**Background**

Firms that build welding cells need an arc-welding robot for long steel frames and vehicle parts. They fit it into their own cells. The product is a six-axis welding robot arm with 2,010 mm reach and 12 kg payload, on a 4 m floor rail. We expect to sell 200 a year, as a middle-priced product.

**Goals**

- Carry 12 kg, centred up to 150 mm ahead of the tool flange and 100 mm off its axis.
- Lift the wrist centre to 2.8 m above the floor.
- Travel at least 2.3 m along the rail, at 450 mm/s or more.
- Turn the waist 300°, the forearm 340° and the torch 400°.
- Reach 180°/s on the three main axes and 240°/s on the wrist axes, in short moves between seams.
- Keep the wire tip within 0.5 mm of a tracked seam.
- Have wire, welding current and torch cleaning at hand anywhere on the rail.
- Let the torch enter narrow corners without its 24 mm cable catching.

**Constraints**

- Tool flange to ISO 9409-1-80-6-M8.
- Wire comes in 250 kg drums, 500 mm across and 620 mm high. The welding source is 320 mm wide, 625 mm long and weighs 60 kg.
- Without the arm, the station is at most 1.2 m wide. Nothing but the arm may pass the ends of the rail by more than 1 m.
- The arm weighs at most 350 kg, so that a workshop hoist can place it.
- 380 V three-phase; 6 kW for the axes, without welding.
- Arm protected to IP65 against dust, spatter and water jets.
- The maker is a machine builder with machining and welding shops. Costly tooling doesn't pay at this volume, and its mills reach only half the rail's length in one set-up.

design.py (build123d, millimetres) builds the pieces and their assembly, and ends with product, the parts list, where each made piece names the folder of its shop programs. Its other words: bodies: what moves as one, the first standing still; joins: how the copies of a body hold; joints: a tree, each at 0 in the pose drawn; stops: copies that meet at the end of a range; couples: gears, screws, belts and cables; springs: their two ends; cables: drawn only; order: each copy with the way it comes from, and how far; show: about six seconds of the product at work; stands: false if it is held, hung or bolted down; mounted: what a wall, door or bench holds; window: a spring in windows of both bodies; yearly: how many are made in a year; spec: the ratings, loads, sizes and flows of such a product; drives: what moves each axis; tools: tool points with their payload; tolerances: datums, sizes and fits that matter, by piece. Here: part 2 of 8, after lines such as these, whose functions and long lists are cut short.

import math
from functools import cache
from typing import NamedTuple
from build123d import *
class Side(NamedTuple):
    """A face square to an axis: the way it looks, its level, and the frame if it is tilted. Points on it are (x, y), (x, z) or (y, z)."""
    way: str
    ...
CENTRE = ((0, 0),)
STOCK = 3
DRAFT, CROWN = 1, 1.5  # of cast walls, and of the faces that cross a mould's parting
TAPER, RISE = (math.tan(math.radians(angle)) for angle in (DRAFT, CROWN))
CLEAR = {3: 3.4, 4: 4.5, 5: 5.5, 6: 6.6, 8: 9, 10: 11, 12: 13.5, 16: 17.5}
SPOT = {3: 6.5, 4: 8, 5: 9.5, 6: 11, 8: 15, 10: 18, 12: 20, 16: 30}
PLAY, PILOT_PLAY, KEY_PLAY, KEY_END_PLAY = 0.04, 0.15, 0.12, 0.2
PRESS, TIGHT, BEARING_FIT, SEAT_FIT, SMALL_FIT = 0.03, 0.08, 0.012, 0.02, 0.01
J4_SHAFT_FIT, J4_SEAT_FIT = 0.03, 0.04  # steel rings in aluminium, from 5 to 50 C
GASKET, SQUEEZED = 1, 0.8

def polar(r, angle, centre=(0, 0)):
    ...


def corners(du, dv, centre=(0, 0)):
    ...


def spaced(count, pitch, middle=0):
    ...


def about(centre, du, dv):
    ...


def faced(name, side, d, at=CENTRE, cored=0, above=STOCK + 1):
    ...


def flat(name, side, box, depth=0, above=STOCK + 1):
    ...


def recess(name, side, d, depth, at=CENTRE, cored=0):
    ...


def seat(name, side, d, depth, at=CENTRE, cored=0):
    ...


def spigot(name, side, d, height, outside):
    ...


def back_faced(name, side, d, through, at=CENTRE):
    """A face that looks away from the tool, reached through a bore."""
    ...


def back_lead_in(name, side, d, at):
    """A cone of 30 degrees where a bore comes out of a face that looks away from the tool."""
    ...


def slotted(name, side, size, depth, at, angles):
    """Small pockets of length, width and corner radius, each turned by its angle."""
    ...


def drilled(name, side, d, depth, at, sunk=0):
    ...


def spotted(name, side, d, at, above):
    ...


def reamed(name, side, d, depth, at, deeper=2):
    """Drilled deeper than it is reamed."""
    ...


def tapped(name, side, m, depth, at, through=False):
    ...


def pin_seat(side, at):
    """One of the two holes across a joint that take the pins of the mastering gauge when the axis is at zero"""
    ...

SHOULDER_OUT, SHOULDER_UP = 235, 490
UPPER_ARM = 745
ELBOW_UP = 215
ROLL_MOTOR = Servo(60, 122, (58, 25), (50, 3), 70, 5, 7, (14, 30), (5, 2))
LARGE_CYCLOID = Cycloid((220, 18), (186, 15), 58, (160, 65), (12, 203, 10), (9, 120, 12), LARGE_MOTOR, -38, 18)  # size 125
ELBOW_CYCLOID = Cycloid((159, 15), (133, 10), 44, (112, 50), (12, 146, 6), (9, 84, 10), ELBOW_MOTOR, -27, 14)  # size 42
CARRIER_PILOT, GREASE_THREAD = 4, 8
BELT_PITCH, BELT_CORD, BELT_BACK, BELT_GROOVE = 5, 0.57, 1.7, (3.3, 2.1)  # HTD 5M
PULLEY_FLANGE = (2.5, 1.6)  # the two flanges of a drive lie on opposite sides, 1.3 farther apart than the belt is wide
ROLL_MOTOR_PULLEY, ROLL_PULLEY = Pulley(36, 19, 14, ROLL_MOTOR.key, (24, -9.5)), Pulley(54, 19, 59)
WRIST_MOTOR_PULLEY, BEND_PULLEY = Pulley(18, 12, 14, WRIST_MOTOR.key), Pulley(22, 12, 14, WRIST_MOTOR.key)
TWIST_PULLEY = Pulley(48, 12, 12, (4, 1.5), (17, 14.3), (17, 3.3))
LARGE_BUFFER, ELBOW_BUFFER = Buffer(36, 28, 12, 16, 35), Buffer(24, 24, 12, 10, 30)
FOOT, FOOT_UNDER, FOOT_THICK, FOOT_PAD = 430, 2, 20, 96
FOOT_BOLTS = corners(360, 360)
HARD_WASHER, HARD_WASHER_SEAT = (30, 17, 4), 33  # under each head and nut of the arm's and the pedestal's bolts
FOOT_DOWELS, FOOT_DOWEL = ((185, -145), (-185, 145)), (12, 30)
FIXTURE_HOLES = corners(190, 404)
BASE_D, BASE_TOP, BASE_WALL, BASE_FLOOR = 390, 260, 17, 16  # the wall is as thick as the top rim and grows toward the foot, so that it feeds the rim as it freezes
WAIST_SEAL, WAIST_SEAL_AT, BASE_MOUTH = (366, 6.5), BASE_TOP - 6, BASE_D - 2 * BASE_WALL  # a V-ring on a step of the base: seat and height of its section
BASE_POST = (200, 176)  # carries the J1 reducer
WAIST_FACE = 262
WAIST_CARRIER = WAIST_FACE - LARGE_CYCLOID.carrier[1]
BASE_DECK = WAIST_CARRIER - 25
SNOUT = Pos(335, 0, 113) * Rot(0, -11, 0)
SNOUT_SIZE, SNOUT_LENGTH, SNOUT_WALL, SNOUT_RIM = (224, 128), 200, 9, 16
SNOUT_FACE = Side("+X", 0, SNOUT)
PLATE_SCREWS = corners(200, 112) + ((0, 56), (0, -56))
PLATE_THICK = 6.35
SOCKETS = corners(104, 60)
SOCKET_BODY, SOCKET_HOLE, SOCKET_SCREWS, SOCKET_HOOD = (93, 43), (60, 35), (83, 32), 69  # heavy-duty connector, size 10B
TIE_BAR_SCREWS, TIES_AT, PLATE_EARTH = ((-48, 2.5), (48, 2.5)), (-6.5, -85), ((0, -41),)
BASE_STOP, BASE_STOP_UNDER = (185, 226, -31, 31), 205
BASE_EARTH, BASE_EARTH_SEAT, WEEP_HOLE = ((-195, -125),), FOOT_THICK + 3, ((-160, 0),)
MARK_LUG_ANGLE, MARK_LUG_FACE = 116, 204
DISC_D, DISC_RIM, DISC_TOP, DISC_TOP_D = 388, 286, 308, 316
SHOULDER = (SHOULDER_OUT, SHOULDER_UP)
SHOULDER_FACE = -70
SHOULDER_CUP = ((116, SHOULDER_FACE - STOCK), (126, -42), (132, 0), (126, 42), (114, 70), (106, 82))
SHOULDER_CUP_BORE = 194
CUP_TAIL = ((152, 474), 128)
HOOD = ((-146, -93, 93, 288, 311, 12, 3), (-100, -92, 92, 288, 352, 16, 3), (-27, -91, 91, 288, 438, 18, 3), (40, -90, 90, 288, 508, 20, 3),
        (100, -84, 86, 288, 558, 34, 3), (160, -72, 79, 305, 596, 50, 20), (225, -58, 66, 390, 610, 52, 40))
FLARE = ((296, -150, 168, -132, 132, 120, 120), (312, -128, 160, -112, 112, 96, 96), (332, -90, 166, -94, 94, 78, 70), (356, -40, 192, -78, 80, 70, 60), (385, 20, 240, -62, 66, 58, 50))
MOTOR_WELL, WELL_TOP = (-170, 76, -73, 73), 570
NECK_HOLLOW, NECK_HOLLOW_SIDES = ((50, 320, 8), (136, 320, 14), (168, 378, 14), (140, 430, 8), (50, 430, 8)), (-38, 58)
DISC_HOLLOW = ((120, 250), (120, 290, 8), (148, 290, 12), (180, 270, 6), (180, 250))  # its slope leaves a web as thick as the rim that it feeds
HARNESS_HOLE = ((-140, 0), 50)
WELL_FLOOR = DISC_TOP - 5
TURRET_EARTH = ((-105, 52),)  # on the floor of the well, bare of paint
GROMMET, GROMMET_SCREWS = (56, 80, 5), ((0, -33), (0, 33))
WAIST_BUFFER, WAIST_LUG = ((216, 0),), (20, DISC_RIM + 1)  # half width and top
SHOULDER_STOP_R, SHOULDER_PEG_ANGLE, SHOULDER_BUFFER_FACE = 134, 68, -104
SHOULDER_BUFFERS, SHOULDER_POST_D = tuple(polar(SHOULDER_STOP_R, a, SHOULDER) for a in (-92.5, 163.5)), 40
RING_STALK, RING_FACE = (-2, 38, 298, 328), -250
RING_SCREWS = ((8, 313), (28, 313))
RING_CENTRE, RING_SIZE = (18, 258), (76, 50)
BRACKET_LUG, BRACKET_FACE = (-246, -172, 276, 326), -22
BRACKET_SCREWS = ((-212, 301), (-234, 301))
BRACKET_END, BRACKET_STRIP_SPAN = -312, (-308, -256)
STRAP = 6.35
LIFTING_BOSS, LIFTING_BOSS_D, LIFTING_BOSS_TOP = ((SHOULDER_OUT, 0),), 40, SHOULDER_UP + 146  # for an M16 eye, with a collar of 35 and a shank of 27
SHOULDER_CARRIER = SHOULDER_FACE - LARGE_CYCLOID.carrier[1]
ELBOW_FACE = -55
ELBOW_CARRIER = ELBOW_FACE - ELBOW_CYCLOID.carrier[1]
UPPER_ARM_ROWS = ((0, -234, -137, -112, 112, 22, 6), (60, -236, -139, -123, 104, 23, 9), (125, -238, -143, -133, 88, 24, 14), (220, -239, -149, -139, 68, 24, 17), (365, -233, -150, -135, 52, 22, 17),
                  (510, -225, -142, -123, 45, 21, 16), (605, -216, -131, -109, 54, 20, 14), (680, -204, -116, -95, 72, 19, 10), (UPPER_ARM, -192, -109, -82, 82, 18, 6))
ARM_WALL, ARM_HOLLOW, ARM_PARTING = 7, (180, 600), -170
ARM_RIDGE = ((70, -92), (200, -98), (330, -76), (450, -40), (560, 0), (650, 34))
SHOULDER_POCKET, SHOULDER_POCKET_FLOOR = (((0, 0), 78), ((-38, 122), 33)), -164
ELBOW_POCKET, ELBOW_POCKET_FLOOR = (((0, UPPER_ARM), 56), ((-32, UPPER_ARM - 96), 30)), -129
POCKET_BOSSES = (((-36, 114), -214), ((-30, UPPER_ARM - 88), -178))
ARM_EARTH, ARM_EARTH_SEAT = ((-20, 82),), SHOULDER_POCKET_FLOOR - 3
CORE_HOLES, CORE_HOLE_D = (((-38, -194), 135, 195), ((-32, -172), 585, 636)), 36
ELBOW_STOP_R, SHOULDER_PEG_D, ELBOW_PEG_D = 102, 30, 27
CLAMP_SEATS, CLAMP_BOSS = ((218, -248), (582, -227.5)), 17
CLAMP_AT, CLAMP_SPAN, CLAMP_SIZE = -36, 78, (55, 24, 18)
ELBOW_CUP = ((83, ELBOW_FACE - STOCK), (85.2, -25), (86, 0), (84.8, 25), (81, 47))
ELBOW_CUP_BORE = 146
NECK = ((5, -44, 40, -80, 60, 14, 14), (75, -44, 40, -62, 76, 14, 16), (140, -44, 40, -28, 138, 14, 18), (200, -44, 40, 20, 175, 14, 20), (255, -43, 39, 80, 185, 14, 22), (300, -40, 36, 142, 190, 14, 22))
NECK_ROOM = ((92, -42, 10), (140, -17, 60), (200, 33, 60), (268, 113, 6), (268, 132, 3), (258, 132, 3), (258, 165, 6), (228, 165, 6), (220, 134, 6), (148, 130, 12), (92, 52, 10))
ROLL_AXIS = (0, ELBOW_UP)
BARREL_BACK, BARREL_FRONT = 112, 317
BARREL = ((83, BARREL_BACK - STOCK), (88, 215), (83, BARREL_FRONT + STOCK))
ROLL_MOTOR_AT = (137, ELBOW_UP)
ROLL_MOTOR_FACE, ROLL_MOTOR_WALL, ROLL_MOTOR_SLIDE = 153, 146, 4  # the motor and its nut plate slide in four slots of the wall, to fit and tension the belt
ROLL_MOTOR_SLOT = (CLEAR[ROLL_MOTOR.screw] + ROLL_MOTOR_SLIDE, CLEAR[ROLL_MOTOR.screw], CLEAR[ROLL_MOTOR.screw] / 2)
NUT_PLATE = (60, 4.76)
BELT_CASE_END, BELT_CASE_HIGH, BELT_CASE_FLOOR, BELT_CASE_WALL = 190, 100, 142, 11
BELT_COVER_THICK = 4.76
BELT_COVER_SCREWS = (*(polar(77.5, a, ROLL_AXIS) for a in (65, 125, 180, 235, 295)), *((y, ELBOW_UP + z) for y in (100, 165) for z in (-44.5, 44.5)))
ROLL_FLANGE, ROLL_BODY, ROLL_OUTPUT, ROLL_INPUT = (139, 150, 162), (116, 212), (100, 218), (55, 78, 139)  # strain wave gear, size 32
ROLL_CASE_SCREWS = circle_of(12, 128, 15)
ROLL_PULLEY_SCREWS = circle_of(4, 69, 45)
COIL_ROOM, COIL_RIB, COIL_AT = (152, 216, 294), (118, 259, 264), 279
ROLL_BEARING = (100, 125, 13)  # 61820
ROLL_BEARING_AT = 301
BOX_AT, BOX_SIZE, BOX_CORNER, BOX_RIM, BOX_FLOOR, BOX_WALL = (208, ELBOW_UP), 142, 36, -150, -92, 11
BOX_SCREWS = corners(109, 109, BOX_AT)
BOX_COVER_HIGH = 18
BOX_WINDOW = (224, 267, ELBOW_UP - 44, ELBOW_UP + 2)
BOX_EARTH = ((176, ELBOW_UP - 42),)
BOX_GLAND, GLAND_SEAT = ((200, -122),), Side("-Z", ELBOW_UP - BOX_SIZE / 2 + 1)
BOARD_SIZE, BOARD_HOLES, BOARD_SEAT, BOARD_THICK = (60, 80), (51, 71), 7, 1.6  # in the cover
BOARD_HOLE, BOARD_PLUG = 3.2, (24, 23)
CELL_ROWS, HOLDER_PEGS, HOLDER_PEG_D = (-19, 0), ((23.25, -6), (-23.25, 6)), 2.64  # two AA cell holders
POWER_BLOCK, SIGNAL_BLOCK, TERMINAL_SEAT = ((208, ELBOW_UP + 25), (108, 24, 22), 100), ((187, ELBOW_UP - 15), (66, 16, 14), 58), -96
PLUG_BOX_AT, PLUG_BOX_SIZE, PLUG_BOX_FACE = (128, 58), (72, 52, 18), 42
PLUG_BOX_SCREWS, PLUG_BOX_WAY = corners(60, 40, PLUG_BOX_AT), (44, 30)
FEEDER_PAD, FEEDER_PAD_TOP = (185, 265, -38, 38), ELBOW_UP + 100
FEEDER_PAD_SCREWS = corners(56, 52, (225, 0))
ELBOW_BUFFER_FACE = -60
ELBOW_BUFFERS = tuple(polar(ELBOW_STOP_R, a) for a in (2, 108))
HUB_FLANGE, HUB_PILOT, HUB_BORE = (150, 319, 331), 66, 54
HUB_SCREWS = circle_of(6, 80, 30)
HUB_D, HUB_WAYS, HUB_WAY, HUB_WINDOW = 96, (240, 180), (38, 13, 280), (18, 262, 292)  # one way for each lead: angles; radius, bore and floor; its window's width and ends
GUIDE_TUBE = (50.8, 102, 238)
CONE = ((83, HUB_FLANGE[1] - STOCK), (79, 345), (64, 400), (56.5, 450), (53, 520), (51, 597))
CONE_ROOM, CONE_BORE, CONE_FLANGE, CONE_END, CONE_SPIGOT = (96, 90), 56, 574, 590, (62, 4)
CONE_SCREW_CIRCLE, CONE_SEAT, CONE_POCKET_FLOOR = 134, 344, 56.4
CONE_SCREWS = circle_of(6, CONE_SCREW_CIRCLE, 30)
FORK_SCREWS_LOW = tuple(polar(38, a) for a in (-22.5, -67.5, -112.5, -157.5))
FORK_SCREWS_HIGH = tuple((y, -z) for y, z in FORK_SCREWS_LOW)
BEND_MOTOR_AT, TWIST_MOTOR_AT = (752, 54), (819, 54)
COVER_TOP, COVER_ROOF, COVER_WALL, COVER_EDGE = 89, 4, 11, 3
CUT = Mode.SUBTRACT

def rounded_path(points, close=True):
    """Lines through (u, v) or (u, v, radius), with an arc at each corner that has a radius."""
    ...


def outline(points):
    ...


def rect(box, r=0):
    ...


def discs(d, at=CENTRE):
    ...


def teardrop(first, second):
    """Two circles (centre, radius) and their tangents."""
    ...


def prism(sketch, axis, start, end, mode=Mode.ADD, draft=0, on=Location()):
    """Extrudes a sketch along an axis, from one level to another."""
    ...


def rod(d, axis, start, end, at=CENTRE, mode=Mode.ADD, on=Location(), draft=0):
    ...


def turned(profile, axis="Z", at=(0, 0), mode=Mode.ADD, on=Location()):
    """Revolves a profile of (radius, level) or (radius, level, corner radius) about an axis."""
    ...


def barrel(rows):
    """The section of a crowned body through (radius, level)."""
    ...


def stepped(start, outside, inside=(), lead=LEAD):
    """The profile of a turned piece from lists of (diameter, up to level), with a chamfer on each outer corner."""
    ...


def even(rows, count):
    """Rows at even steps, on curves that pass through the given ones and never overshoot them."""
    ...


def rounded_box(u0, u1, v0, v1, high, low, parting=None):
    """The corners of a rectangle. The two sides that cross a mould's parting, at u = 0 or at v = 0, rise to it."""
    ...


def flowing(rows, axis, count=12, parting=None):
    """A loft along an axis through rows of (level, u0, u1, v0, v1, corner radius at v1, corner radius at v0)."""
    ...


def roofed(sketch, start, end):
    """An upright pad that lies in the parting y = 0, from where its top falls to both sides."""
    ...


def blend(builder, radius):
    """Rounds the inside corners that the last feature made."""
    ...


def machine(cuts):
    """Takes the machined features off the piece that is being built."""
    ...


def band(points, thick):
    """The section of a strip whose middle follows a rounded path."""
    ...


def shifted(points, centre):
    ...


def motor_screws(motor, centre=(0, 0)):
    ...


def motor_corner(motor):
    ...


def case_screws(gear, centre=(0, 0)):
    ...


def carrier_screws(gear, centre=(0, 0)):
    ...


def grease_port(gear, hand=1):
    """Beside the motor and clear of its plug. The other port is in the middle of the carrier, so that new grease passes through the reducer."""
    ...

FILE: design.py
def cycloid_seat(name, gear, way, face, centre):
    """The seat of a reducer's case and of its motor behind it, all cut from the reducer's side."""
    sign, motor, at = int(way[0] + "1"), gear.motor, (centre,)
    front, floor, back = (Side(way, face + sign * z) for z in (0, gear.motor_at + gear.wall, gear.motor_at))
    return [faced(f"{name} case face", front, gear.flange[0] + 14, at, gear.spigot[0] - 2 * STOCK),
            seat(f"{name} case seat", front, gear.spigot[0], gear.spigot[1] + 1, at, gear.spigot[0] - 2 * STOCK),
            recess(f"{name} grease room", Side(way, face - sign * (gear.spigot[1] + 1)), gear.spigot[0] - 12, -gear.motor_at - gear.wall - gear.spigot[1] - 1, at, motor.spigot[0] - 2 * STOCK),
            seat(f"{name} motor spigot", floor, motor.spigot[0], gear.wall + STOCK + 1, at, motor.spigot[0] - 2 * STOCK),
            back_faced(f"{name} motor face", back, motor_corner(motor) + 4, motor.spigot[0], at),
            back_lead_in(f"{name} motor seal", back, motor.spigot[0], at),
            tapped(f"{name} case screws", front, gear.case_screws[2], 2 * gear.case_screws[2] + 5, case_screws(gear, centre)),
            tapped(f"{name} motor screws", floor, motor.screw, gear.wall, motor_screws(motor, centre), True),
            tapped(f"{name} grease port", floor, motor.screw, gear.wall, shifted(grease_port(gear, -1 if way == "-Z" else 1), centre), True)]


def cycloid_core(gear, way, face, centre):
    """The core of that seat, which leaves its stock."""
    sign, room, bore = int(way[0] + "1"), gear.spigot[0] / 2 - STOCK, gear.motor.spigot[0] / 2 - STOCK
    step, floor = 2 - gear.spigot[1], gear.motor_at + gear.wall + 2
    profile = ((0, 10), (room, 10), (room, step), (room - 6, step), (room - 6, floor), (bore, floor), (bore, gear.motor_at - 10), (0, gear.motor_at - 10))
    turned([(r, face + sign * z) for r, z in profile], way[1], centre)


def carrier_seat(name, gear, way, face, centre, thick):
    """The pilot and holes of a flange that is screwed to a reducer's carrier."""
    rim = Side(way, face + int(way[0] + "1") * CARRIER_PILOT)
    return [faced(f"{name} rim", rim, gear.spigot[0] + 22, (centre,), gear.carrier[0] - 2 * STOCK),
            seat(f"{name} carrier pilot", rim, gear.carrier[0], CARRIER_PILOT, (centre,)),
            drilled(f"{name} carrier screws and grease port", Side(way, face), CLEAR[gear.carrier_screws[2]], thick + STOCK + 2, (*carrier_screws(gear, centre), centre))]


def cored(body, cores):
    with BuildPart() as casting:
        add(body)
        for core in cores:
            add(core, mode=CUT)
    return casting.part


def machined(casting, cuts):
    with BuildPart() as piece:
        add(casting)
        machine(cuts)
    return piece.part


# ---------------------------------------------------------------- base

BASE_FLARE = (BASE_TOP - FOOT_THICK) * TAPER


@cache
def base_body():
    r = BASE_D / 2
    with BuildPart() as base:
        prism(rect(about((0, 0), FOOT, FOOT), 32), "Z", FOOT_UNDER, FOOT_THICK, draft=DRAFT)
        for u, v in corners(FOOT - FOOT_PAD - 4, FOOT - FOOT_PAD - 4):
            prism(rect(about((u, v), FOOT_PAD, FOOT_PAD), 30), "Z", FOOT_UNDER + 1, -STOCK, draft=DRAFT)
        turned(((0, 4), (r + 16, 4), (r + 16, FOOT_THICK), (r + BASE_FLARE, FOOT_THICK, 10), (r, BASE_TOP + STOCK), (0, BASE_TOP + STOCK)))
        prism(rect(about((0, 0), *SNOUT_SIZE), 14), "X", STOCK, -SNOUT_LENGTH, draft=-DRAFT, on=SNOUT)
        prism(rect(BASE_STOP, 6), "Z", BASE_STOP_UNDER, WAIST_SEAL_AT - 1)
        rod(19, "Z", FOOT_THICK - 1, BASE_EARTH_SEAT + 2, BASE_EARTH, draft=3)
    return base.part


@cache
def base_cores():
    """The ring channel for the harness loop, the hollow of the post, and the snout."""
    wall, post, hollow, top = BASE_D / 2 - BASE_WALL, BASE_POST[0] / 2, BASE_POST[1] / 2, WAIST_CARRIER + CARRIER_PILOT + STOCK
    with BuildPart() as channel:
        turned(((post, BASE_FLOOR, 10), (wall + BASE_FLARE / 2, BASE_FLOOR, 10), (wall, BASE_TOP + 10),
                (0, BASE_TOP + 10), (0, top - CARRIER_PILOT), (LARGE_CYCLOID.carrier[0] / 2 - STOCK, top - CARRIER_PILOT), (LARGE_CYCLOID.carrier[0] / 2 - STOCK, top), (post, top)))
    with BuildPart() as inside:
        turned(((0, -10), (hollow, -10), (hollow, BASE_DECK - STOCK, 12), (0, BASE_DECK - STOCK)))
    with BuildPart() as snout:
        prism(rect(about((0, 0), *(size - 2 * SNOUT_WALL for size in SNOUT_SIZE)), 8), "X", -SNOUT_RIM, 8 - SNOUT_LENGTH, draft=-DRAFT, on=SNOUT)
        prism(rect(about((0, 0), *(size - 2 * SNOUT_RIM for size in SNOUT_SIZE)), 10), "X", -2 * SNOUT_RIM, 50, on=SNOUT)
    return channel.part, inside.part, snout.part


FIXTURE_CUTS = [drilled("fixture holes", Side("+Z", FOOT_THICK), 8, FOOT_THICK, FIXTURE_HOLES)]
BASE_CUTS = [
    *(flat("foot pad", Side("-Z", 0), about(p, FOOT_PAD + 8, FOOT_PAD + 8)) for p in corners(FOOT - FOOT_PAD - 4, FOOT - FOOT_PAD - 4)),
    drilled("foot bolts", Side("-Z", 0), CLEAR[16], FOOT_THICK + 1, FOOT_BOLTS),
    reamed("foot dowels", Side("-Z", 0), 12, FOOT_THICK + 1, FOOT_DOWELS),
    spotted("carrier screw seats", Side("-Z", BASE_DECK), SPOT[12], carrier_screws(LARGE_CYCLOID), STOCK + 1),
    faced("top rim", Side("+Z", BASE_TOP), BASE_D + 4, cored=BASE_MOUTH - 4),
    spigot("V-ring seat", Side("+Z", WAIST_SEAL_AT), WAIST_SEAL[0], BASE_TOP - WAIST_SEAL_AT - STOCK, BASE_D + 2),
    *carrier_seat("J1", LARGE_CYCLOID, "+Z", WAIST_CARRIER, (0, 0), WAIST_CARRIER - BASE_DECK),
    spotted("foot bolt seats", Side("+Z", FOOT_THICK - 2), HARD_WASHER_SEAT, FOOT_BOLTS, 3),
    spotted("earth seat", Side("+Z", BASE_EARTH_SEAT), SPOT[16], BASE_EARTH, 3),
    flat("connector face", SNOUT_FACE, about((0, 0), SNOUT_SIZE[0] + 6, SNOUT_SIZE[1] + 6)),
    tapped("plate screws", SNOUT_FACE, 5, 10.5, PLATE_SCREWS)]
BASE_HOLES = [tapped("earth screw", Side("+Z", BASE_EARTH_SEAT), 5, 8, BASE_EARTH), drilled("weep hole", Side("-Z", 1), 4, BASE_FLOOR, WEEP_HOLE),
              pin_seat(Side("+X", BASE_D / 2, Rot(0, 0, MARK_LUG_ANGLE + 180)), (0, BASE_TOP - 18))]


def make_base():
    return machined(cored(base_body(), base_cores()), FIXTURE_CUTS + BASE_CUTS + BASE_HOLES)


CONNECTOR_PLATE_CUTS = [tapped("socket and tie bar screws", Side("+Z", PLATE_THICK), 4, PLATE_THICK, TIE_BAR_SCREWS + tuple(p for s in SOCKETS for p in corners(*SOCKET_SCREWS, s)), True),
                        tapped("earth screw", Side("+Z", PLATE_THICK), 5, PLATE_THICK, PLATE_EARTH, True)]


def connector_plate_blank():
    with BuildPart() as plate:
        prism(rect(about((0, 0), *SNOUT_SIZE), 14), "Z", 0, PLATE_THICK)
        for socket in SOCKETS:
            prism(rect(about(socket, *SOCKET_HOLE), 2), "Z", 0, PLATE_THICK, CUT)
        rod(CLEAR[5], "Z", 0, PLATE_THICK, PLATE_SCREWS, CUT)
    return plate.part


def make_connector_plate():
    return machined(connector_plate_blank(), CONNECTOR_PLATE_CUTS)


def gasket(outside, inside, screws, m):
    with BuildPart() as seal:
        prism(outside, "Z", 0, GASKET)
        prism(inside, "Z", 0, GASKET, CUT)
        rod(CLEAR[m], "Z", 0, GASKET, screws, CUT)
    return seal.part


def make_connector_gasket():
    return gasket(rect(about((0, 0), *SNOUT_SIZE), 14), rect(about((0, 0), *(size - 2 * SNOUT_RIM for size in SNOUT_SIZE)), 4), PLATE_SCREWS, 5)


# ---------------------------------------------------------------- turret

@cache
def turret_body():
    gear, r, under = LARGE_CYCLOID, DISC_D / 2, WAIST_FACE + 1
    with BuildPart() as turret:
        add(flowing(FLARE, "Z", 6, "v"))
        turned(((0, WAIST_FACE - STOCK), (gear.flange[0] / 2 + 4, WAIST_FACE - STOCK), (gear.flange[0] / 2 + 6, under), (r - 24, under), (r - 22, WAIST_FACE - STOCK), (r, WAIST_FACE - STOCK),
                (r, DISC_RIM, 8), (DISC_TOP_D / 2, DISC_TOP, 20), (0, DISC_TOP + RISE * DISC_TOP_D / 2)))
        blend(turret, 10)
        turned(barrel(SHOULDER_CUP), "Y", SHOULDER)
        blend(turret, 10)
        add(roofed(discs(LIFTING_BOSS_D, LIFTING_BOSS), SHOULDER_UP + 110, LIFTING_BOSS_TOP + STOCK))
        blend(turret, 4)
        add(flowing(HOOD, "X", parting="u"))
        # lugs for the buffers, the cable guides and the zero mark; the posts run on to the parting
        add(roofed(rect((166, WAIST_BUFFER[0][0] + WAIST_LUG[0], -WAIST_LUG[0], WAIST_LUG[0]), WAIST_LUG[0] - 2), WAIST_FACE - 2, WAIST_LUG[1]))
        rod(SHOULDER_POST_D, "Y", SHOULDER_BUFFER_FACE - STOCK, 0, SHOULDER_BUFFERS, draft=-DRAFT)
        prism(teardrop((SHOULDER_BUFFERS[0], SHOULDER_POST_D / 2 + 2), ((SHOULDER_OUT, SHOULDER_UP - 100), 30)), "Y", SHOULDER_FACE + 2, 0, draft=-DRAFT)
        prism(rect(RING_STALK, 6), "Y", RING_FACE - STOCK, -85, draft=-DRAFT)
        prism(rect(BRACKET_LUG, 6), "Y", BRACKET_FACE - STOCK, 0, draft=-DRAFT)
        prism(rect((160, MARK_LUG_FACE, -24, 24), 5), "Z", WAIST_FACE + 6, DISC_RIM + 12, on=Rot(0, 0, MARK_LUG_ANGLE))
        rod(gear.flange[0] + 16, "Y", SHOULDER_FACE - STOCK + 0.5, -140, (SHOULDER,), CUT, draft=-DRAFT)
    return turret.part


@cache
def turret_cores():
    """The underside with the J1 seat, the J1 motor's well, and the shoulder cup. They open into each other for the cables."""
    gear = LARGE_CYCLOID
    with BuildPart() as underside:
        turned(DISC_HOLLOW)
        rod(HARNESS_HOLE[1], "Z", DISC_HOLLOW[0][1] + 5, DISC_TOP + 10, HARNESS_HOLE[:1])
        rod(2 * DISC_HOLLOW[0][0] + 10, "Z", DISC_HOLLOW[0][1] - 10, WAIST_FACE - 6)
        cycloid_core(gear, "-Z", WAIST_FACE, (0, 0))
    with BuildPart() as well:
        prism(rect(MOTOR_WELL, 14), "Z", WELL_FLOOR, WELL_TOP)
        prism(outline(NECK_HOLLOW), "Y", *NECK_HOLLOW_SIDES)
    with BuildPart() as cup:
        for centre, d in ((SHOULDER, SHOULDER_CUP_BORE), CUP_TAIL):
            rod(d, "Y", SHOULDER_FACE - gear.motor_at + STOCK, 100, (centre,))
        cycloid_core(gear, "-Y", SHOULDER_FACE, SHOULDER)
    return underside.part, well.part, cup.part


TURRET_CUTS = [
    *cycloid_seat("J1", LARGE_CYCLOID, "-Z", WAIST_FACE, (0, 0)),
    faced("land of the V-ring", Side("-Z", WAIST_FACE), DISC_D + 4, cored=2 * DISC_HOLLOW[-1][0] - 4),
    faced("J1 buffer seat", Side("-Z", WAIST_FACE), 96, ((WAIST_BUFFER[0][0] - 13, 0),)),
    tapped("J1 buffer screw", Side("-Z", WAIST_FACE), LARGE_BUFFER.screw, WAIST_LUG[1] - WAIST_FACE, WAIST_BUFFER, True),
    *cycloid_seat("J2", LARGE_CYCLOID, "-Y", SHOULDER_FACE, SHOULDER),
    faced("J2 buffer seats", Side("-Y", SHOULDER_BUFFER_FACE), SHOULDER_POST_D + 4, SHOULDER_BUFFERS),
    tapped("J2 buffer screws", Side("-Y", SHOULDER_BUFFER_FACE), LARGE_BUFFER.screw, 27, SHOULDER_BUFFERS),
    flat("ring seat", Side("-Y", RING_FACE), (RING_STALK[0] - 3, RING_STALK[1] + 3, RING_STALK[2] - 3, RING_STALK[3] + 3)),
    flat("bracket seat", Side("-Y", BRACKET_FACE), (BRACKET_LUG[0] - 8, -198, BRACKET_LUG[2] - 8, BRACKET_LUG[3] + 8))]
TURRET_DEEP_CUTS = [tapped("grommet screws", Side("+Z", WELL_FLOOR), 5, WELL_FLOOR - DISC_HOLLOW[1][1], shifted(GROMMET_SCREWS, HARNESS_HOLE[0]), True),
                    tapped("earth screw", Side("+Z", WELL_FLOOR), 5, 8, TURRET_EARTH),
                    spotted("lifting eye seat", Side("+Z", LIFTING_BOSS_TOP), LIFTING_BOSS_D + 4, LIFTING_BOSS, STOCK + 1),
                    tapped("lifting eye", Side("+Z", LIFTING_BOSS_TOP), 16, 29, LIFTING_BOSS),
                    tapped("ring screws", Side("-Y", RING_FACE), 6, 13, RING_SCREWS), tapped("bracket screws", Side("-Y", BRACKET_FACE), 6, 13, BRACKET_SCREWS),
                    pin_seat(Side("+X", MARK_LUG_FACE, Rot(0, 0, MARK_LUG_ANGLE)), (0, DISC_RIM - 3)), pin_seat(Side("+X", SHOULDER_OUT + 122.5), (-55, SHOULDER_UP))]


def make_turret():
    return machined(cored(turret_body(), turret_cores()), TURRET_CUTS + TURRET_DEEP_CUTS)


def make_cable_ring():
    with BuildPart() as ring:
        prism(teardrop((RING_CENTRE, RING_SIZE[0] / 2), ((RING_CENTRE[0], RING_SCREWS[0][1] + 2), 21)), "Z", 0, STRAP)
        rod(RING_SIZE[1], "Z", 0, STRAP, (RING_CENTRE,), CUT)
        rod(CLEAR[6], "Z", 0, STRAP, RING_SCREWS, CUT)
    return ring.part


def make_cable_bracket():
    with BuildPart() as bracket:
        prism(rect((BRACKET_END, -201, *BRACKET_LUG[2:]), 4), "Z", 0, STRAP)
        rod(CLEAR[6], "Z", 0, STRAP, BRACKET_SCREWS, CUT)
        for x in (BRACKET_END + 14, BRACKET_END + 50):  # slots for cable ties
            prism(rect(about((x, BRACKET_SCREWS[0][1]), 7, 16), 3), "Z", 0, STRAP, CUT)
    return bracket.part


# ---------------------------------------------------------------- upper arm

FALL = math.tan(math.radians(2))


def arm_half(row, side, wall=0):
    """The front (1) or back (-1) of the arm's section: both faces fall 2 degrees from the middle, and the edges are bevelled. Outside, it is widest at the parting."""
    _, outer, inner, back, front, bevel_out, bevel_in = row
    outer, inner, half = outer + wall, inner - wall, (front if side > 0 else -back) - wall
    edge = ((half, outer + bevel_out + 5, 8), (half, inner - bevel_in - 4, 4))
    if not wall:
        below, above = max(ARM_PARTING - edge[0][1], 7), max(edge[1][1] - ARM_PARTING, 5)
        edge = ((half - TAPER * below, ARM_PARTING - below, 8), (half, ARM_PARTING), (half - TAPER * above, ARM_PARTING + above, 4))
    points = ((0, outer), (half - bevel_out, outer + FALL * (half - bevel_out), 8), *edge, (half - bevel_in, inner - FALL * (half - bevel_in), 4), (0, inner))
    return tuple((side * u, *rest) for u, *rest in points)


def arm_section(row, wall=0):
    return Pos(0, 0, row[0]) * rounded_path((*arm_half(row, 1, wall), *arm_half(row, -1, wall)[-2:0:-1]))


def arm_ridge():
    """The crease that runs across the outer face; it dies away at both ends."""
    rows, path, sections = even(UPPER_ARM_ROWS, 150), even(ARM_RIDGE, 10), []
    for k, (z, x) in enumerate(path):
        face = min(rows, key=lambda row: abs(row[0] - z))[1] + FALL * abs(x)
        crest = face + 1.5 - 4.5 * min(1, k, len(path) - 1 - k)
        sections.append(Pos(0, 0, z) * rounded_path(((x - 14, crest + 5), (x, crest), (x + 6, crest + 5))))
    return Solid.make_loft(sections)


def clamp_screws(z):
    return tuple((x, z) for x in spaced(2, CLAMP_SPAN, CLAMP_AT))


@cache
def upper_arm_body():
    with BuildPart() as arm:
        add(Solid.make_loft([arm_section(row) for row in even(UPPER_ARM_ROWS, 14)]))
        for row, sweep_by in ((UPPER_ARM_ROWS[0], 180), (UPPER_ARM_ROWS[-1], -180)):
            add(Solid.revolve(Pos(0, 0, row[0]) * outline(arm_half(row, 1)), 180, Axis((0, 0, row[0]), (0, sweep_by, 0))))
        add(arm_ridge())
        for gear, face, z in ((LARGE_CYCLOID, SHOULDER_CARRIER, 0), (ELBOW_CYCLOID, ELBOW_CARRIER, UPPER_ARM)):
            pilot, rim, top = gear.carrier[0] / 2 - STOCK, gear.spigot[0] / 2 + 7, face + CARRIER_PILOT + STOCK
            turned(((0, face - 18), (rim + 0.5, face - 18), (rim, top), (pilot, top), (pilot - 0.5, face + STOCK), (0, face + STOCK)), "Y", (0, z))
        # stop pegs, and the bosses of the cable clamps
        rod(SHOULDER_PEG_D, "Y", SHOULDER_BUFFER_FACE - 4, -165, (polar(SHOULDER_STOP_R, SHOULDER_PEG_ANGLE),), draft=-DRAFT)
        blend(arm, 4)
        rod(ELBOW_PEG_D, "Y", ELBOW_BUFFER_FACE - 4, -150, ((0, UPPER_ARM - ELBOW_STOP_R),), draft=-DRAFT)
        blend(arm, 4)
        for z, level in CLAMP_SEATS:
            rod(CLAMP_BOSS, "Y", level - STOCK, level + 24, clamp_screws(z), draft=-DRAFT)
    return arm.part


@cache
def upper_arm_cores():
    """The hollow, which two necks join to the pockets of shoulder and elbow."""
    rows = [row for row in even(UPPER_ARM_ROWS, 150) if ARM_HOLLOW[0] <= row[0] <= ARM_HOLLOW[1]]
    with BuildPart() as core:
        prism(teardrop(*SHOULDER_POCKET), "Y", SHOULDER_POCKET_FLOOR, -250)
        prism(teardrop(*ELBOW_POCKET), "Y", ELBOW_POCKET_FLOOR - 14, -220)
        rod(2 * ELBOW_POCKET[0][1] - 4, "Y", ELBOW_POCKET_FLOOR, -150, ELBOW_POCKET[0][:1])
        add(Solid.make_loft([arm_section(row, ARM_WALL) for row in rows[::14]]))
        for place, start, end in CORE_HOLES:
            rod(CORE_HOLE_D, "Z", start, end, (place,))
        # bosses in the pockets, and those of the cable clamps
        for (place, level), floor in zip(POCKET_BOSSES, (SHOULDER_POCKET_FLOOR, ELBOW_POCKET_FLOOR - 14)):
            rod(36, "Y", floor + 2, level, (place,), CUT)
            rod(20, "Y", level + 12, level - 1, (place,))
        for z, level in CLAMP_SEATS:
            rod(CLAMP_BOSS, "Y", level, level + 24, clamp_screws(z), CUT)
        rod(CLAMP_BOSS, "Y", SHOULDER_POCKET_FLOOR + 2, ARM_EARTH_SEAT - 2, ARM_EARTH, CUT)
    return (core.part,)


UPPER_ARM_CUTS = [
    *carrier_seat("J2", LARGE_CYCLOID, "+Y", SHOULDER_CARRIER, (0, 0), SHOULDER_CARRIER - SHOULDER_POCKET_FLOOR),
    *carrier_seat("J3", ELBOW_CYCLOID, "+Y", ELBOW_CARRIER, (0, UPPER_ARM), ELBOW_CARRIER - ELBOW_POCKET_FLOOR),
    spotted("J2 screw seats", Side("-Y", SHOULDER_POCKET_FLOOR + 4), SPOT[12], carrier_screws(LARGE_CYCLOID), 5),
    spotted("J3 screw seats", Side("-Y", ELBOW_POCKET_FLOOR + 4), SPOT[10], carrier_screws(ELBOW_CYCLOID, (0, UPPER_ARM)), 5),
    spotted("earth seat", Side("-Y", ARM_EARTH_SEAT), SPOT[12], ARM_EARTH, STOCK),
    *(spotted("clamp seats", Side("-Y", level), 20, clamp_screws(z), STOCK + 1) for z, level in CLAMP_SEATS),
    *(tapped("clamp screws", Side("-Y", level), 6, 12, clamp_screws(z)) for z, level in CLAMP_SEATS)]
UPPER_ARM_HOLES = [tapped("earth screw", Side("-Y", ARM_EARTH_SEAT), 5, 8, ARM_EARTH),
                   pin_seat(Side("+X", UPPER_ARM_ROWS[0][4]), (-160, 0)), pin_seat(Side("-X", UPPER_ARM_ROWS[-1][3]), (-135, UPPER_ARM))]


def make_upper_arm():
    return machined(cored(upper_arm_body(), upper_arm_cores()), UPPER_ARM_CUTS + UPPER_ARM_HOLES)


class Folded(NamedTuple):
    """Bent sheet: the middle line of its section, thickness, the axis it runs along, from and to, and its holes."""
    path: tuple
    thick: float
    axis: str
    span: tuple
    holes: tuple

def folded(sheet):
    with BuildPart() as piece:
        prism(band(sheet.path, sheet.thick), sheet.axis, *sheet.span)
        machine(sheet.holes)
    return piece.part


def saddle(half, high, foot, t):
    bend = 1.5 * t
    return ((-foot, t / 2), (-half, t / 2, bend), (-half, high, bend), (half, high, bend), (half, t / 2, bend), (foot, t / 2))


CABLE_CLAMP = Folded(saddle(CLAMP_SIZE[0] / 2, CLAMP_SIZE[1], 47, 1.52), 1.52, "Y", spaced(2, CLAMP_SIZE[2]), (drilled("screws", Side("+Z", 1.52), CLEAR[6], 1.52, ((-CLAMP_SPAN / 2, 0), (CLAMP_SPAN / 2, 0))),))


def make_cable_clamp():
    return folded(CABLE_CLAMP)


# Behind the connector plate: the harness is tied to it, so that the waist's loop doesn't pull on the contacts
TIE_BAR = Folded(((8, -0.76), (TIES_AT[0], -0.76, 2.28), (TIES_AT[0], TIES_AT[1] - 10)), 1.52, "X", (-84, 84), (
    drilled("screws", Side("+Z", 0), CLEAR[4], 1.52, TIE_BAR_SCREWS), drilled("tie holes", Side("+Y", TIES_AT[0] + 0.76), 5, 1.52, tuple((u, TIES_AT[1]) for u in spaced(7, 24)))))


def make_tie_bar():
    return folded(TIE_BAR)


# ---------------------------------------------------------------- elbow

def belt_case(inset=0):
    """The outline of the J4 belt case, seen from behind. Outside, it widens toward the barrel by its draft."""
    end, half, flare = BELT_CASE_END - inset, BELT_CASE_HIGH / 2 - inset, BELT_CASE_END * TAPER * (inset < BELT_CASE_WALL)
    with BuildSketch() as sketch:
        add(discs(2 * (BARREL[0][0] - inset), (ROLL_AXIS,)))
        add(outline(((0, ELBOW_UP - half - flare), (end, ELBOW_UP - half, 24 - inset), (end, ELBOW_UP + half, 24 - inset), (0, ELBOW_UP + half + flare))))
        fillet([v for v in sketch.vertices() if 40 < v.X < 90 and abs(v.Y - ELBOW_UP) > 20], 20 + inset)
    return sketch.sketch


def box_outline(inset=0):
    return rect(about(BOX_AT, BOX_SIZE - 2 * inset, BOX_SIZE - 2 * inset), BOX_CORNER - inset / 5)


BOARD_SCREWS = corners(*BOARD_HOLES, BOX_AT)
TERMINAL_SCREWS = tuple((u, z) for (x, z), _, span in (POWER_BLOCK, SIGNAL_BLOCK) for u in spaced(2, span, x))


@cache
def elbow_body():
    back, front = BARREL_BACK - STOCK, ROLL_MOTOR_FACE + 2
    with BuildPart() as belt_box:
        prism(belt_case(0.6), "X", back, front + 10)
        prism(outline(((0, -90), (front, -90), (front + BELT_CASE_END * TAPER, 0), (front, BELT_CASE_END), (0, BELT_CASE_END))), "Z", 0, 2 * ELBOW_UP, Mode.INTERSECT)
    with BuildPart() as elbow:
        add(flowing(NECK, "X", 9, "u"))
        turned(barrel(BARREL), "X", ROLL_AXIS)
        blend(elbow, 12)
        turned(barrel(ELBOW_CUP), "Y")
        blend(elbow, 8)
        prism(box_outline(), "Y", BOX_RIM - STOCK, -20, draft=-DRAFT)
        blend(elbow, 8)
        add(roofed(outline(rounded_box(*FEEDER_PAD, 8, 8, "v")), ELBOW_UP + 60, FEEDER_PAD_TOP + STOCK + 0.5))
        blend(elbow, 6)
        add(belt_box.part)
        prism(rect(about(PLUG_BOX_AT, *PLUG_BOX_SIZE[:2]), 6), "Y", PLUG_BOX_FACE + STOCK, 0, draft=-DRAFT)
        # the buffers' posts run on to the parting
        rod(28, "Y", ELBOW_BUFFER_FACE - STOCK, 0, ELBOW_BUFFERS, draft=-DRAFT)
        prism(teardrop((ELBOW_BUFFERS[1], 13), (polar(70, 108), 22)), "Y", ELBOW_FACE + 2, 0, draft=-DRAFT)
    return elbow.part


@cache
def elbow_cores():
    """The motor cup with the J3 seat; the belt case with the barrel; the junction box; and the cable way in the neck."""
    back, seat_r, way_r, coil_r, neck_r = BARREL_BACK - STOCK - 2, ROLL_FLANGE[0] / 2 - STOCK, ROLL_BODY[0] / 2 + 2, COIL_ROOM[0] / 2, ROLL_BEARING[1] / 2 - 5
    with BuildPart() as cup:
        rod(ELBOW_CUP_BORE, "Y", ELBOW_FACE - ELBOW_CYCLOID.motor_at + STOCK, 60)
        cycloid_core(ELBOW_CYCLOID, "-Y", ELBOW_FACE, (0, 0))
    with BuildPart() as bore:
        prism(belt_case(BELT_CASE_WALL), "X", back - 1, BELT_CASE_FLOOR - STOCK)
        turned(((0, back), (seat_r, back), (seat_r, ROLL_FLANGE[2] - STOCK), (way_r, ROLL_FLANGE[2] - STOCK), (way_r, COIL_ROOM[1]), (coil_r, COIL_ROOM[1], 6),
                (coil_r, COIL_RIB[1], 3), *((COIL_RIB[0] / 2, x, 2) for x in COIL_RIB[1:]), (coil_r, COIL_RIB[2], 2), (coil_r, COIL_ROOM[2], 2), (neck_r, COIL_ROOM[2]), (neck_r, BARREL_FRONT + 10), (0, BARREL_FRONT + 10)), "X", ROLL_AXIS)
    with BuildPart() as box:
        prism(box_outline(BOX_WALL), "Y", BOX_FLOOR, BOX_RIM - 10)
        rod(10, "Y", BOX_FLOOR + 2, TERMINAL_SEAT - STOCK, TERMINAL_SCREWS, CUT)
        rod(13, "Y", BOX_FLOOR + 2, TERMINAL_SEAT - STOCK, BOX_EARTH, CUT)
        prism(rect(BOX_WINDOW, 8), "Y", BOX_FLOOR - 1, -40)
    with BuildPart() as neck:
        prism(outline(NECK_ROOM), "Y", -35, 31)
        prism(rect(about(PLUG_BOX_AT, *PLUG_BOX_WAY), 6), "Y", 20, 60)
    return cup.part, bore.part, box.part, neck.part


ELBOW_CUTS = [
    *cycloid_seat("J3", ELBOW_CYCLOID, "-Y", ELBOW_FACE, (0, 0)),
    faced("J3 buffer seats", Side("-Y", ELBOW_BUFFER_FACE), 32, ELBOW_BUFFERS),
    tapped("J3 buffer screws", Side("-Y", ELBOW_BUFFER_FACE), ELBOW_BUFFER.screw, 22, ELBOW_BUFFERS),
    flat("junction box rim", Side("-Y", BOX_RIM), about(BOX_AT, BOX_SIZE + 4, BOX_SIZE + 4)),
    tapped("junction cover screws", Side("-Y", BOX_RIM), 4, 11, BOX_SCREWS),
    spotted("terminal seats", Side("-Y", TERMINAL_SEAT), 12, TERMINAL_SCREWS, STOCK + 1),
    tapped("terminal screws", Side("-Y", TERMINAL_SEAT), 3, 8, TERMINAL_SCREWS),
    spotted("earth seat", Side("-Y", TERMINAL_SEAT), SPOT[8], BOX_EARTH, STOCK + 1),
    flat("belt case rim", Side("-X", BARREL_BACK), (-88, BELT_CASE_END + 4, ELBOW_UP - 88, ELBOW_UP + 88)),
    tapped("belt cover screws", Side("-X", BARREL_BACK), 4, 11, BELT_COVER_SCREWS),
    flat("J4 nut plate seat", Side("-X", ROLL_MOTOR_WALL), about(ROLL_MOTOR_AT, NUT_PLATE[0] + 8, NUT_PLATE[0] + 6), above=ROLL_MOTOR_WALL - BELT_CASE_FLOOR + STOCK + 1),
    seat("J4 gear seat", Side("-X", BELT_CASE_FLOOR - STOCK), ROLL_FLANGE[0], ROLL_FLANGE[2] - BELT_CASE_FLOOR + STOCK, (ROLL_AXIS,), ROLL_BODY[0] + 4),
    seat("J4 motor spigot", Side("-X", ROLL_MOTOR_WALL), ROLL_MOTOR.spigot[0] + ROLL_MOTOR_SLIDE, ROLL_MOTOR_FACE - ROLL_MOTOR_WALL + STOCK + 2, (ROLL_MOTOR_AT,)),
    back_faced("J4 motor face", Side("-X", ROLL_MOTOR_FACE), motor_corner(ROLL_MOTOR) + ROLL_MOTOR_SLIDE + 2, ROLL_MOTOR.spigot[0] + ROLL_MOTOR_SLIDE, (ROLL_MOTOR_AT,)),
    slotted("J4 motor slots", Side("-X", ROLL_MOTOR_WALL), ROLL_MOTOR_SLOT, ROLL_MOTOR_FACE - ROLL_MOTOR_WALL + 1, motor_screws(ROLL_MOTOR, ROLL_MOTOR_AT), (0,) * 4),
    faced("barrel front", Side("+X", BARREL_FRONT), 172, (ROLL_AXIS,), ROLL_BEARING[1] - 10),
    seat("J4 bearing seat", Side("+X", BARREL_FRONT), ROLL_BEARING[1] - J4_SEAT_FIT, BARREL_FRONT - ROLL_BEARING_AT + 1, (ROLL_AXIS,), ROLL_BEARING[1] - 10),
    flat("feeder pad", Side("+Z", FEEDER_PAD_TOP), (FEEDER_PAD[0] - 3, FEEDER_PAD[1] + 3, FEEDER_PAD[2] - 3, FEEDER_PAD[3] + 3)),
    tapped("feeder plate screws", Side("+Z", FEEDER_PAD_TOP), 8, 18, FEEDER_PAD_SCREWS),
    flat("plug box pad", Side("+Y", PLUG_BOX_FACE), about(PLUG_BOX_AT, PLUG_BOX_SIZE[0] + 6, PLUG_BOX_SIZE[1] + 6)),
    tapped("plug box screws", Side("+Y", PLUG_BOX_FACE), 4, 13, PLUG_BOX_SCREWS),
    spotted("gland seat", GLAND_SEAT, 36, BOX_GLAND, STOCK),
    tapped("harness gland", GLAND_SEAT, 25, BOX_WALL - 1, BOX_GLAND, True)]
ELBOW_DEEP_CUTS = [tapped("J4 gear screws", Side("-X", ROLL_FLANGE[2]), 5, 15, shifted(ROLL_CASE_SCREWS, ROLL_AXIS)), tapped("earth screw", Side("-Y", TERMINAL_SEAT), 5, 11, BOX_EARTH),
                   pin_seat(Side("-X", -84.5), (-40, 0)), pin_seat(Side("-Y", -84), (BARREL_FRONT - 12, ELBOW_UP))]


def make_elbow_housing():
    return machined(cored(elbow_body(), elbow_cores()), ELBOW_CUTS + ELBOW_DEEP_CUTS)


NUT_PLATE_CUTS = [tapped("motor screws", Side("+Z", NUT_PLATE[1]), ROLL_MOTOR.screw, NUT_PLATE[1], motor_screws(ROLL_MOTOR), True)]


def nut_plate_blank():
    return plate(rect(about((0, 0), NUT_PLATE[0], NUT_PLATE[0]), 5), NUT_PLATE[1], CENTRE, ROLL_MOTOR_PULLEY.hub[0] + 6)


def make_nut_plate():
    return machined(nut_plate_blank(), NUT_PLATE_CUTS)


def make_belt_cover():
    with BuildPart() as cover:
        prism(belt_case(), "Z", 0, BELT_COVER_THICK)
        rod(HUB_BORE + 2, "Z", 0, BELT_COVER_THICK, (ROLL_AXIS,), CUT)
        rod(CLEAR[4] + 0.3, "Z", 0, BELT_COVER_THICK, BELT_COVER_SCREWS, CUT)
    return cover.part


def make_belt_gasket():
    return gasket(belt_case(), belt_case(BELT_CASE_WALL), BELT_COVER_SCREWS, 4)


def dish(shape, rim, top):
    """The outside of a cast cover: widest where its rounded edge begins, and with stock on its rim."""
    with BuildPart() as cover:
        prism(shape, "Z", top - COVER_EDGE, top)
        fillet(cover.faces().sort_by(Axis.Z)[-1].edges(), COVER_EDGE - 0.2)
        prism(shape, "Z", top - COVER_EDGE, rim - 2, draft=1.5)
    return cover.part


@cache
def junction_cover_casting():
    with BuildPart() as cover:
        add(dish(box_outline(), 0, BOX_COVER_HIGH))
        prism(box_outline(BOX_WALL), "Z", -3, BOX_COVER_HIGH - COVER_ROOF, CUT, draft=3)
        fillet(cover.faces().filter_by(Axis.Z).sort_by(Axis.Z)[-2].edges(), 3)
        prism(discs(9, BOARD_SCREWS), "Z", BOX_COVER_HIGH - COVER_ROOF + 0.5, BOARD_SEAT - 2, draft=3)
    return cover.part


JUNCTION_COVER_CUTS = [
    flat("rim", Side("-Z", 0), about(BOX_AT, BOX_SIZE + 4, BOX_SIZE + 4)),
    drilled("screws", Side("-Z", 0), CLEAR[4], BOX_COVER_HIGH + 1, BOX_SCREWS),
    spotted("board seats", Side("-Z", BOARD_SEAT), 12, BOARD_SCREWS, 3),
    tapped("board screws", Side("-Z", BOARD_SEAT), 3, 6, BOARD_SCREWS),
    spotted("screw seats", Side("+Z", 10), SPOT[4], BOX_SCREWS, BOX_COVER_HIGH - 9)]


def make_junction_cover():
    return machined(junction_cover_casting(), JUNCTION_COVER_CUTS)


def make_junction_gasket():
    return gasket(box_outline(), box_outline(BOX_WALL), BOX_SCREWS, 4)


def make_encoder_board():
    with BuildPart() as board:
        prism(rect(about((0, 0), *BOARD_SIZE)), "Z", 0, BOARD_THICK)
        rod(BOARD_HOLE, "Z", 0, BOARD_THICK, corners(*BOARD_HOLES), CUT)
        rod(HOLDER_PEG_D, "Z", 0, BOARD_THICK, tuple(peg for y in CELL_ROWS for peg in shifted(HOLDER_PEGS, (0, y))), CUT)
    return board.part


# ---------------------------------------------------------------- pulleys

ROLL_PULLEY_SEAT = 6


def pulley_profile(pulley):
    """The flange is flared by 9 degrees, to lead the belt in."""
    rim, flange, lead = pulley.outside + 2 * PULLEY_FLANGE[0], PULLEY_FLANGE[1], 0.3
    start, outside = 0, [(rim, flange), (pulley.outside, pulley.width)]
    if pulley.hub and pulley.hub[1] < 0:
        start, outside = pulley.hub[1], [(pulley.hub[0], 0), *outside]
    elif pulley.hub:
        outside.append(pulley.hub)
    profile = stepped(start, outside, [*filter(None, [pulley.recess]), (pulley.bore, outside[-1][1])], lead)
    return tuple((pulley.outside / 2 + 0.5, flange) if point == (round(rim / 2 - lead, 3), flange) else point for point in profile)


def set_screw_level(pulley):
    return (pulley.width + PULLEY_FLANGE[1]) / 2


def pulley_cuts(pulley):
    if pulley == ROLL_PULLEY:
        side = Side("-Z", ROLL_PULLEY_SEAT)
        return [spotted("screw seats", side, 6, ROLL_PULLEY_SCREWS, ROLL_PULLEY_SEAT + 1), drilled("screws", side, CLEAR[3], pulley.width - ROLL_PULLEY_SEAT + 1, ROLL_PULLEY_SCREWS)]
    if pulley.hub:
        return []
    floor, place = pulley.outside / 2 - BELT_GROOVE[1], ((0, set_screw_level(pulley)),)
    start = min(floor - 0.5, pulley.bore / 2 + 8)
    return [spotted("way for the set screw", Side("-X", -start), 3.2, place, floor - start + 3), tapped("set screw", Side("-X", -start), 3, start - pulley.bore / 2, place, True)]


def pulley(size):
    with BuildPart() as wheel:
        turned(pulley_profile(size))
        with BuildSketch(Plane.XY.offset(PULLEY_FLANGE[1])):
            with PolarLocations(size.outside / 2 - BELT_GROOVE[1] + 4, size.teeth):
                SlotOverall(8, BELT_GROOVE[0])
        extrude(amount=size.width, mode=CUT)
        if size.key:
            prism(rect((0, size.bore / 2 + size.key[1] + 0.3, -size.key[0] / 2, size.key[0] / 2)), "Z", -size.width, 2 * size.width, CUT)
        machine(pulley_cuts(size))
    return wheel.part


def make_roll_motor_pulley():
    return pulley(ROLL_MOTOR_PULLEY)


def make_roll_pulley():
    return pulley(ROLL_PULLEY)


def make_wrist_motor_pulley():
    return pulley(WRIST_MOTOR_PULLEY)


def make_bend_pulley():
    return pulley(BEND_PULLEY)


def make_twist_pulley():
    return pulley(TWIST_PULLEY)


# ---------------------------------------------------------------- forearm

HUB_PROFILE = stepped(ROLL_OUTPUT[1] - 3, ((HUB_D, ROLL_BEARING_AT - 4), (ROLL_BEARING[0] + J4_SHAFT_FIT, ROLL_BEARING_AT + ROLL_BEARING[2]), (106, HUB_FLANGE[1]), (HUB_FLANGE[0] - PILOT_PLAY, HUB_FLANGE[2])),
                      ((HUB_PILOT, ROLL_OUTPUT[1]), (HUB_BORE, GUIDE_TUBE[2]), (GUIDE_TUBE[0], HUB_FLANGE[2])))
HUB_SCREW_SEAT = ROLL_OUTPUT[1] + 46
HUB_WAYS_AT, HUB_WINDOW_TILTS = tuple(polar(HUB_WAY[0], a) for a in HUB_WAYS), tuple(Rot(0, 0, a - 180) for a in HUB_WAYS)
HUB_CUTS = [
    spotted("screw seats", Side("+Z", HUB_SCREW_SEAT), SPOT[6], HUB_SCREWS, HUB_FLANGE[2] - HUB_SCREW_SEAT + 1),
    drilled("screws", Side("-Z", ROLL_OUTPUT[1] - 3), CLEAR[6], 50, HUB_SCREWS),
    tapped("cone screws", Side("+Z", HUB_FLANGE[2]), 8, HUB_FLANGE[2] - HUB_FLANGE[1], CONE_SCREWS, True),
    spotted("cable ways", Side("+Z", HUB_WAY[2]), HUB_WAY[1], HUB_WAYS_AT, HUB_FLANGE[2] - HUB_WAY[2] + 1),
    *(flat("cable window", Side("-X", -HUB_D / 2, tilt), (*spaced(2, HUB_WINDOW[0]), *HUB_WINDOW[1:]), HUB_D / 2 - HUB_WAY[0] + HUB_WAY[1] / 2 + 0.5, 1) for tilt in HUB_WINDOW_TILTS)]


def make_roll_hub():
    with BuildPart() as hub:
        turned(HUB_PROFILE)
        machine(HUB_CUTS)
    return hub.part


GUIDE_TUBE_PROFILE = stepped(GUIDE_TUBE[1], ((HUB_BORE + TIGHT, GUIDE_TUBE[2]),), ((GUIDE_TUBE[0], GUIDE_TUBE[2]),), 0.4)


def make_guide_tube():
    with BuildPart() as tube:
        turned(GUIDE_TUBE_PROFILE)
    return tube.part


@cache
def cone_body():
    pocket = ((CONE_POCKET_FLOOR, -13, 5), (CONE_POCKET_FLOOR + 40, -30, 5), (CONE_POCKET_FLOOR + 40, 30, 5), (CONE_POCKET_FLOOR, 13, 5))
    with BuildPart() as cone:
        turned(barrel(CONE), "X")
        for k in range(len(CONE_SCREWS)):
            prism(outline(pocket), "X", CONE_SEAT + 2, CONE[-2][1], CUT, -DRAFT, Rot(30 + 60 * k, 0, 0))
    return cone.part


def cone_cores():
    pilot, bore, start, end = HUB_FLANGE[0] / 2 - STOCK, CONE_BORE / 2 - STOCK, CONE[0][1] - 1, CONE[-1][1] + 1
    with BuildPart() as core:
        turned(((0, start), (pilot, start), (pilot, HUB_FLANGE[2] - STOCK), (CONE_ROOM[0] / 2, HUB_FLANGE[2] - STOCK), (CONE_ROOM[1] / 2, CONE_FLANGE - STOCK),
                (bore, CONE_FLANGE - STOCK), (bore, end), (0, end)), "X")
    return (core.part,)


CONE_CUTS = [
    faced("back face", Side("-X", HUB_FLANGE[1]), 170, cored=HUB_FLANGE[0] - 2 * STOCK),
    seat("hub pilot", Side("-X", HUB_FLANGE[1]), HUB_FLANGE[0], HUB_FLANGE[2] - HUB_FLANGE[1], cored=CONE_ROOM[0] - 2),
    drilled("hub screws", Side("-X", HUB_FLANGE[2]), CLEAR[8], CONE_SEAT - HUB_FLANGE[2] + 3, CONE_SCREWS),
    spigot("fork spigot", Side("+X", CONE_END), CONE_SPIGOT[0] - PLAY, CONE_SPIGOT[1] + 1, 110),
    faced("spigot end", Side("+X", CONE_END + CONE_SPIGOT[1]), 70, cored=CONE_BORE - 2 * STOCK),
    recess("cable bore", Side("+X", CONE_END + CONE_SPIGOT[1]), CONE_BORE, CONE_END + CONE_SPIGOT[1] - CONE_FLANGE + STOCK + 1, cored=CONE_BORE - 2 * STOCK),
    back_faced("screw seat", Side("+X", CONE_FLANGE), CONE_ROOM[1] - 2, CONE_BORE),
    tapped("lower fork screws", Side("+X", CONE_END), 6, CONE_END - CONE_FLANGE, FORK_SCREWS_LOW, True),
    drilled("upper fork screws", Side("+X", CONE_END), CLEAR[6], CONE_END - CONE_FLANGE + 1, FORK_SCREWS_HIGH),
    spotted("hub screw seats", Side("+X", CONE_SEAT), 21, CONE_SCREWS, 3)]
CONE_PIN_SEAT = [pin_seat(Side("-Y", -80.5), (HUB_FLANGE[2] + 7, 0))]


def make_forearm_cone():
    return machined(cored(cone_body(), cone_cores()), CONE_CUTS + CONE_PIN_SEAT)


WRIST_MOTORS = (("-Y", -1, BEND_MOTOR_AT), ("+Y", 1, TWIST_MOTOR_AT))
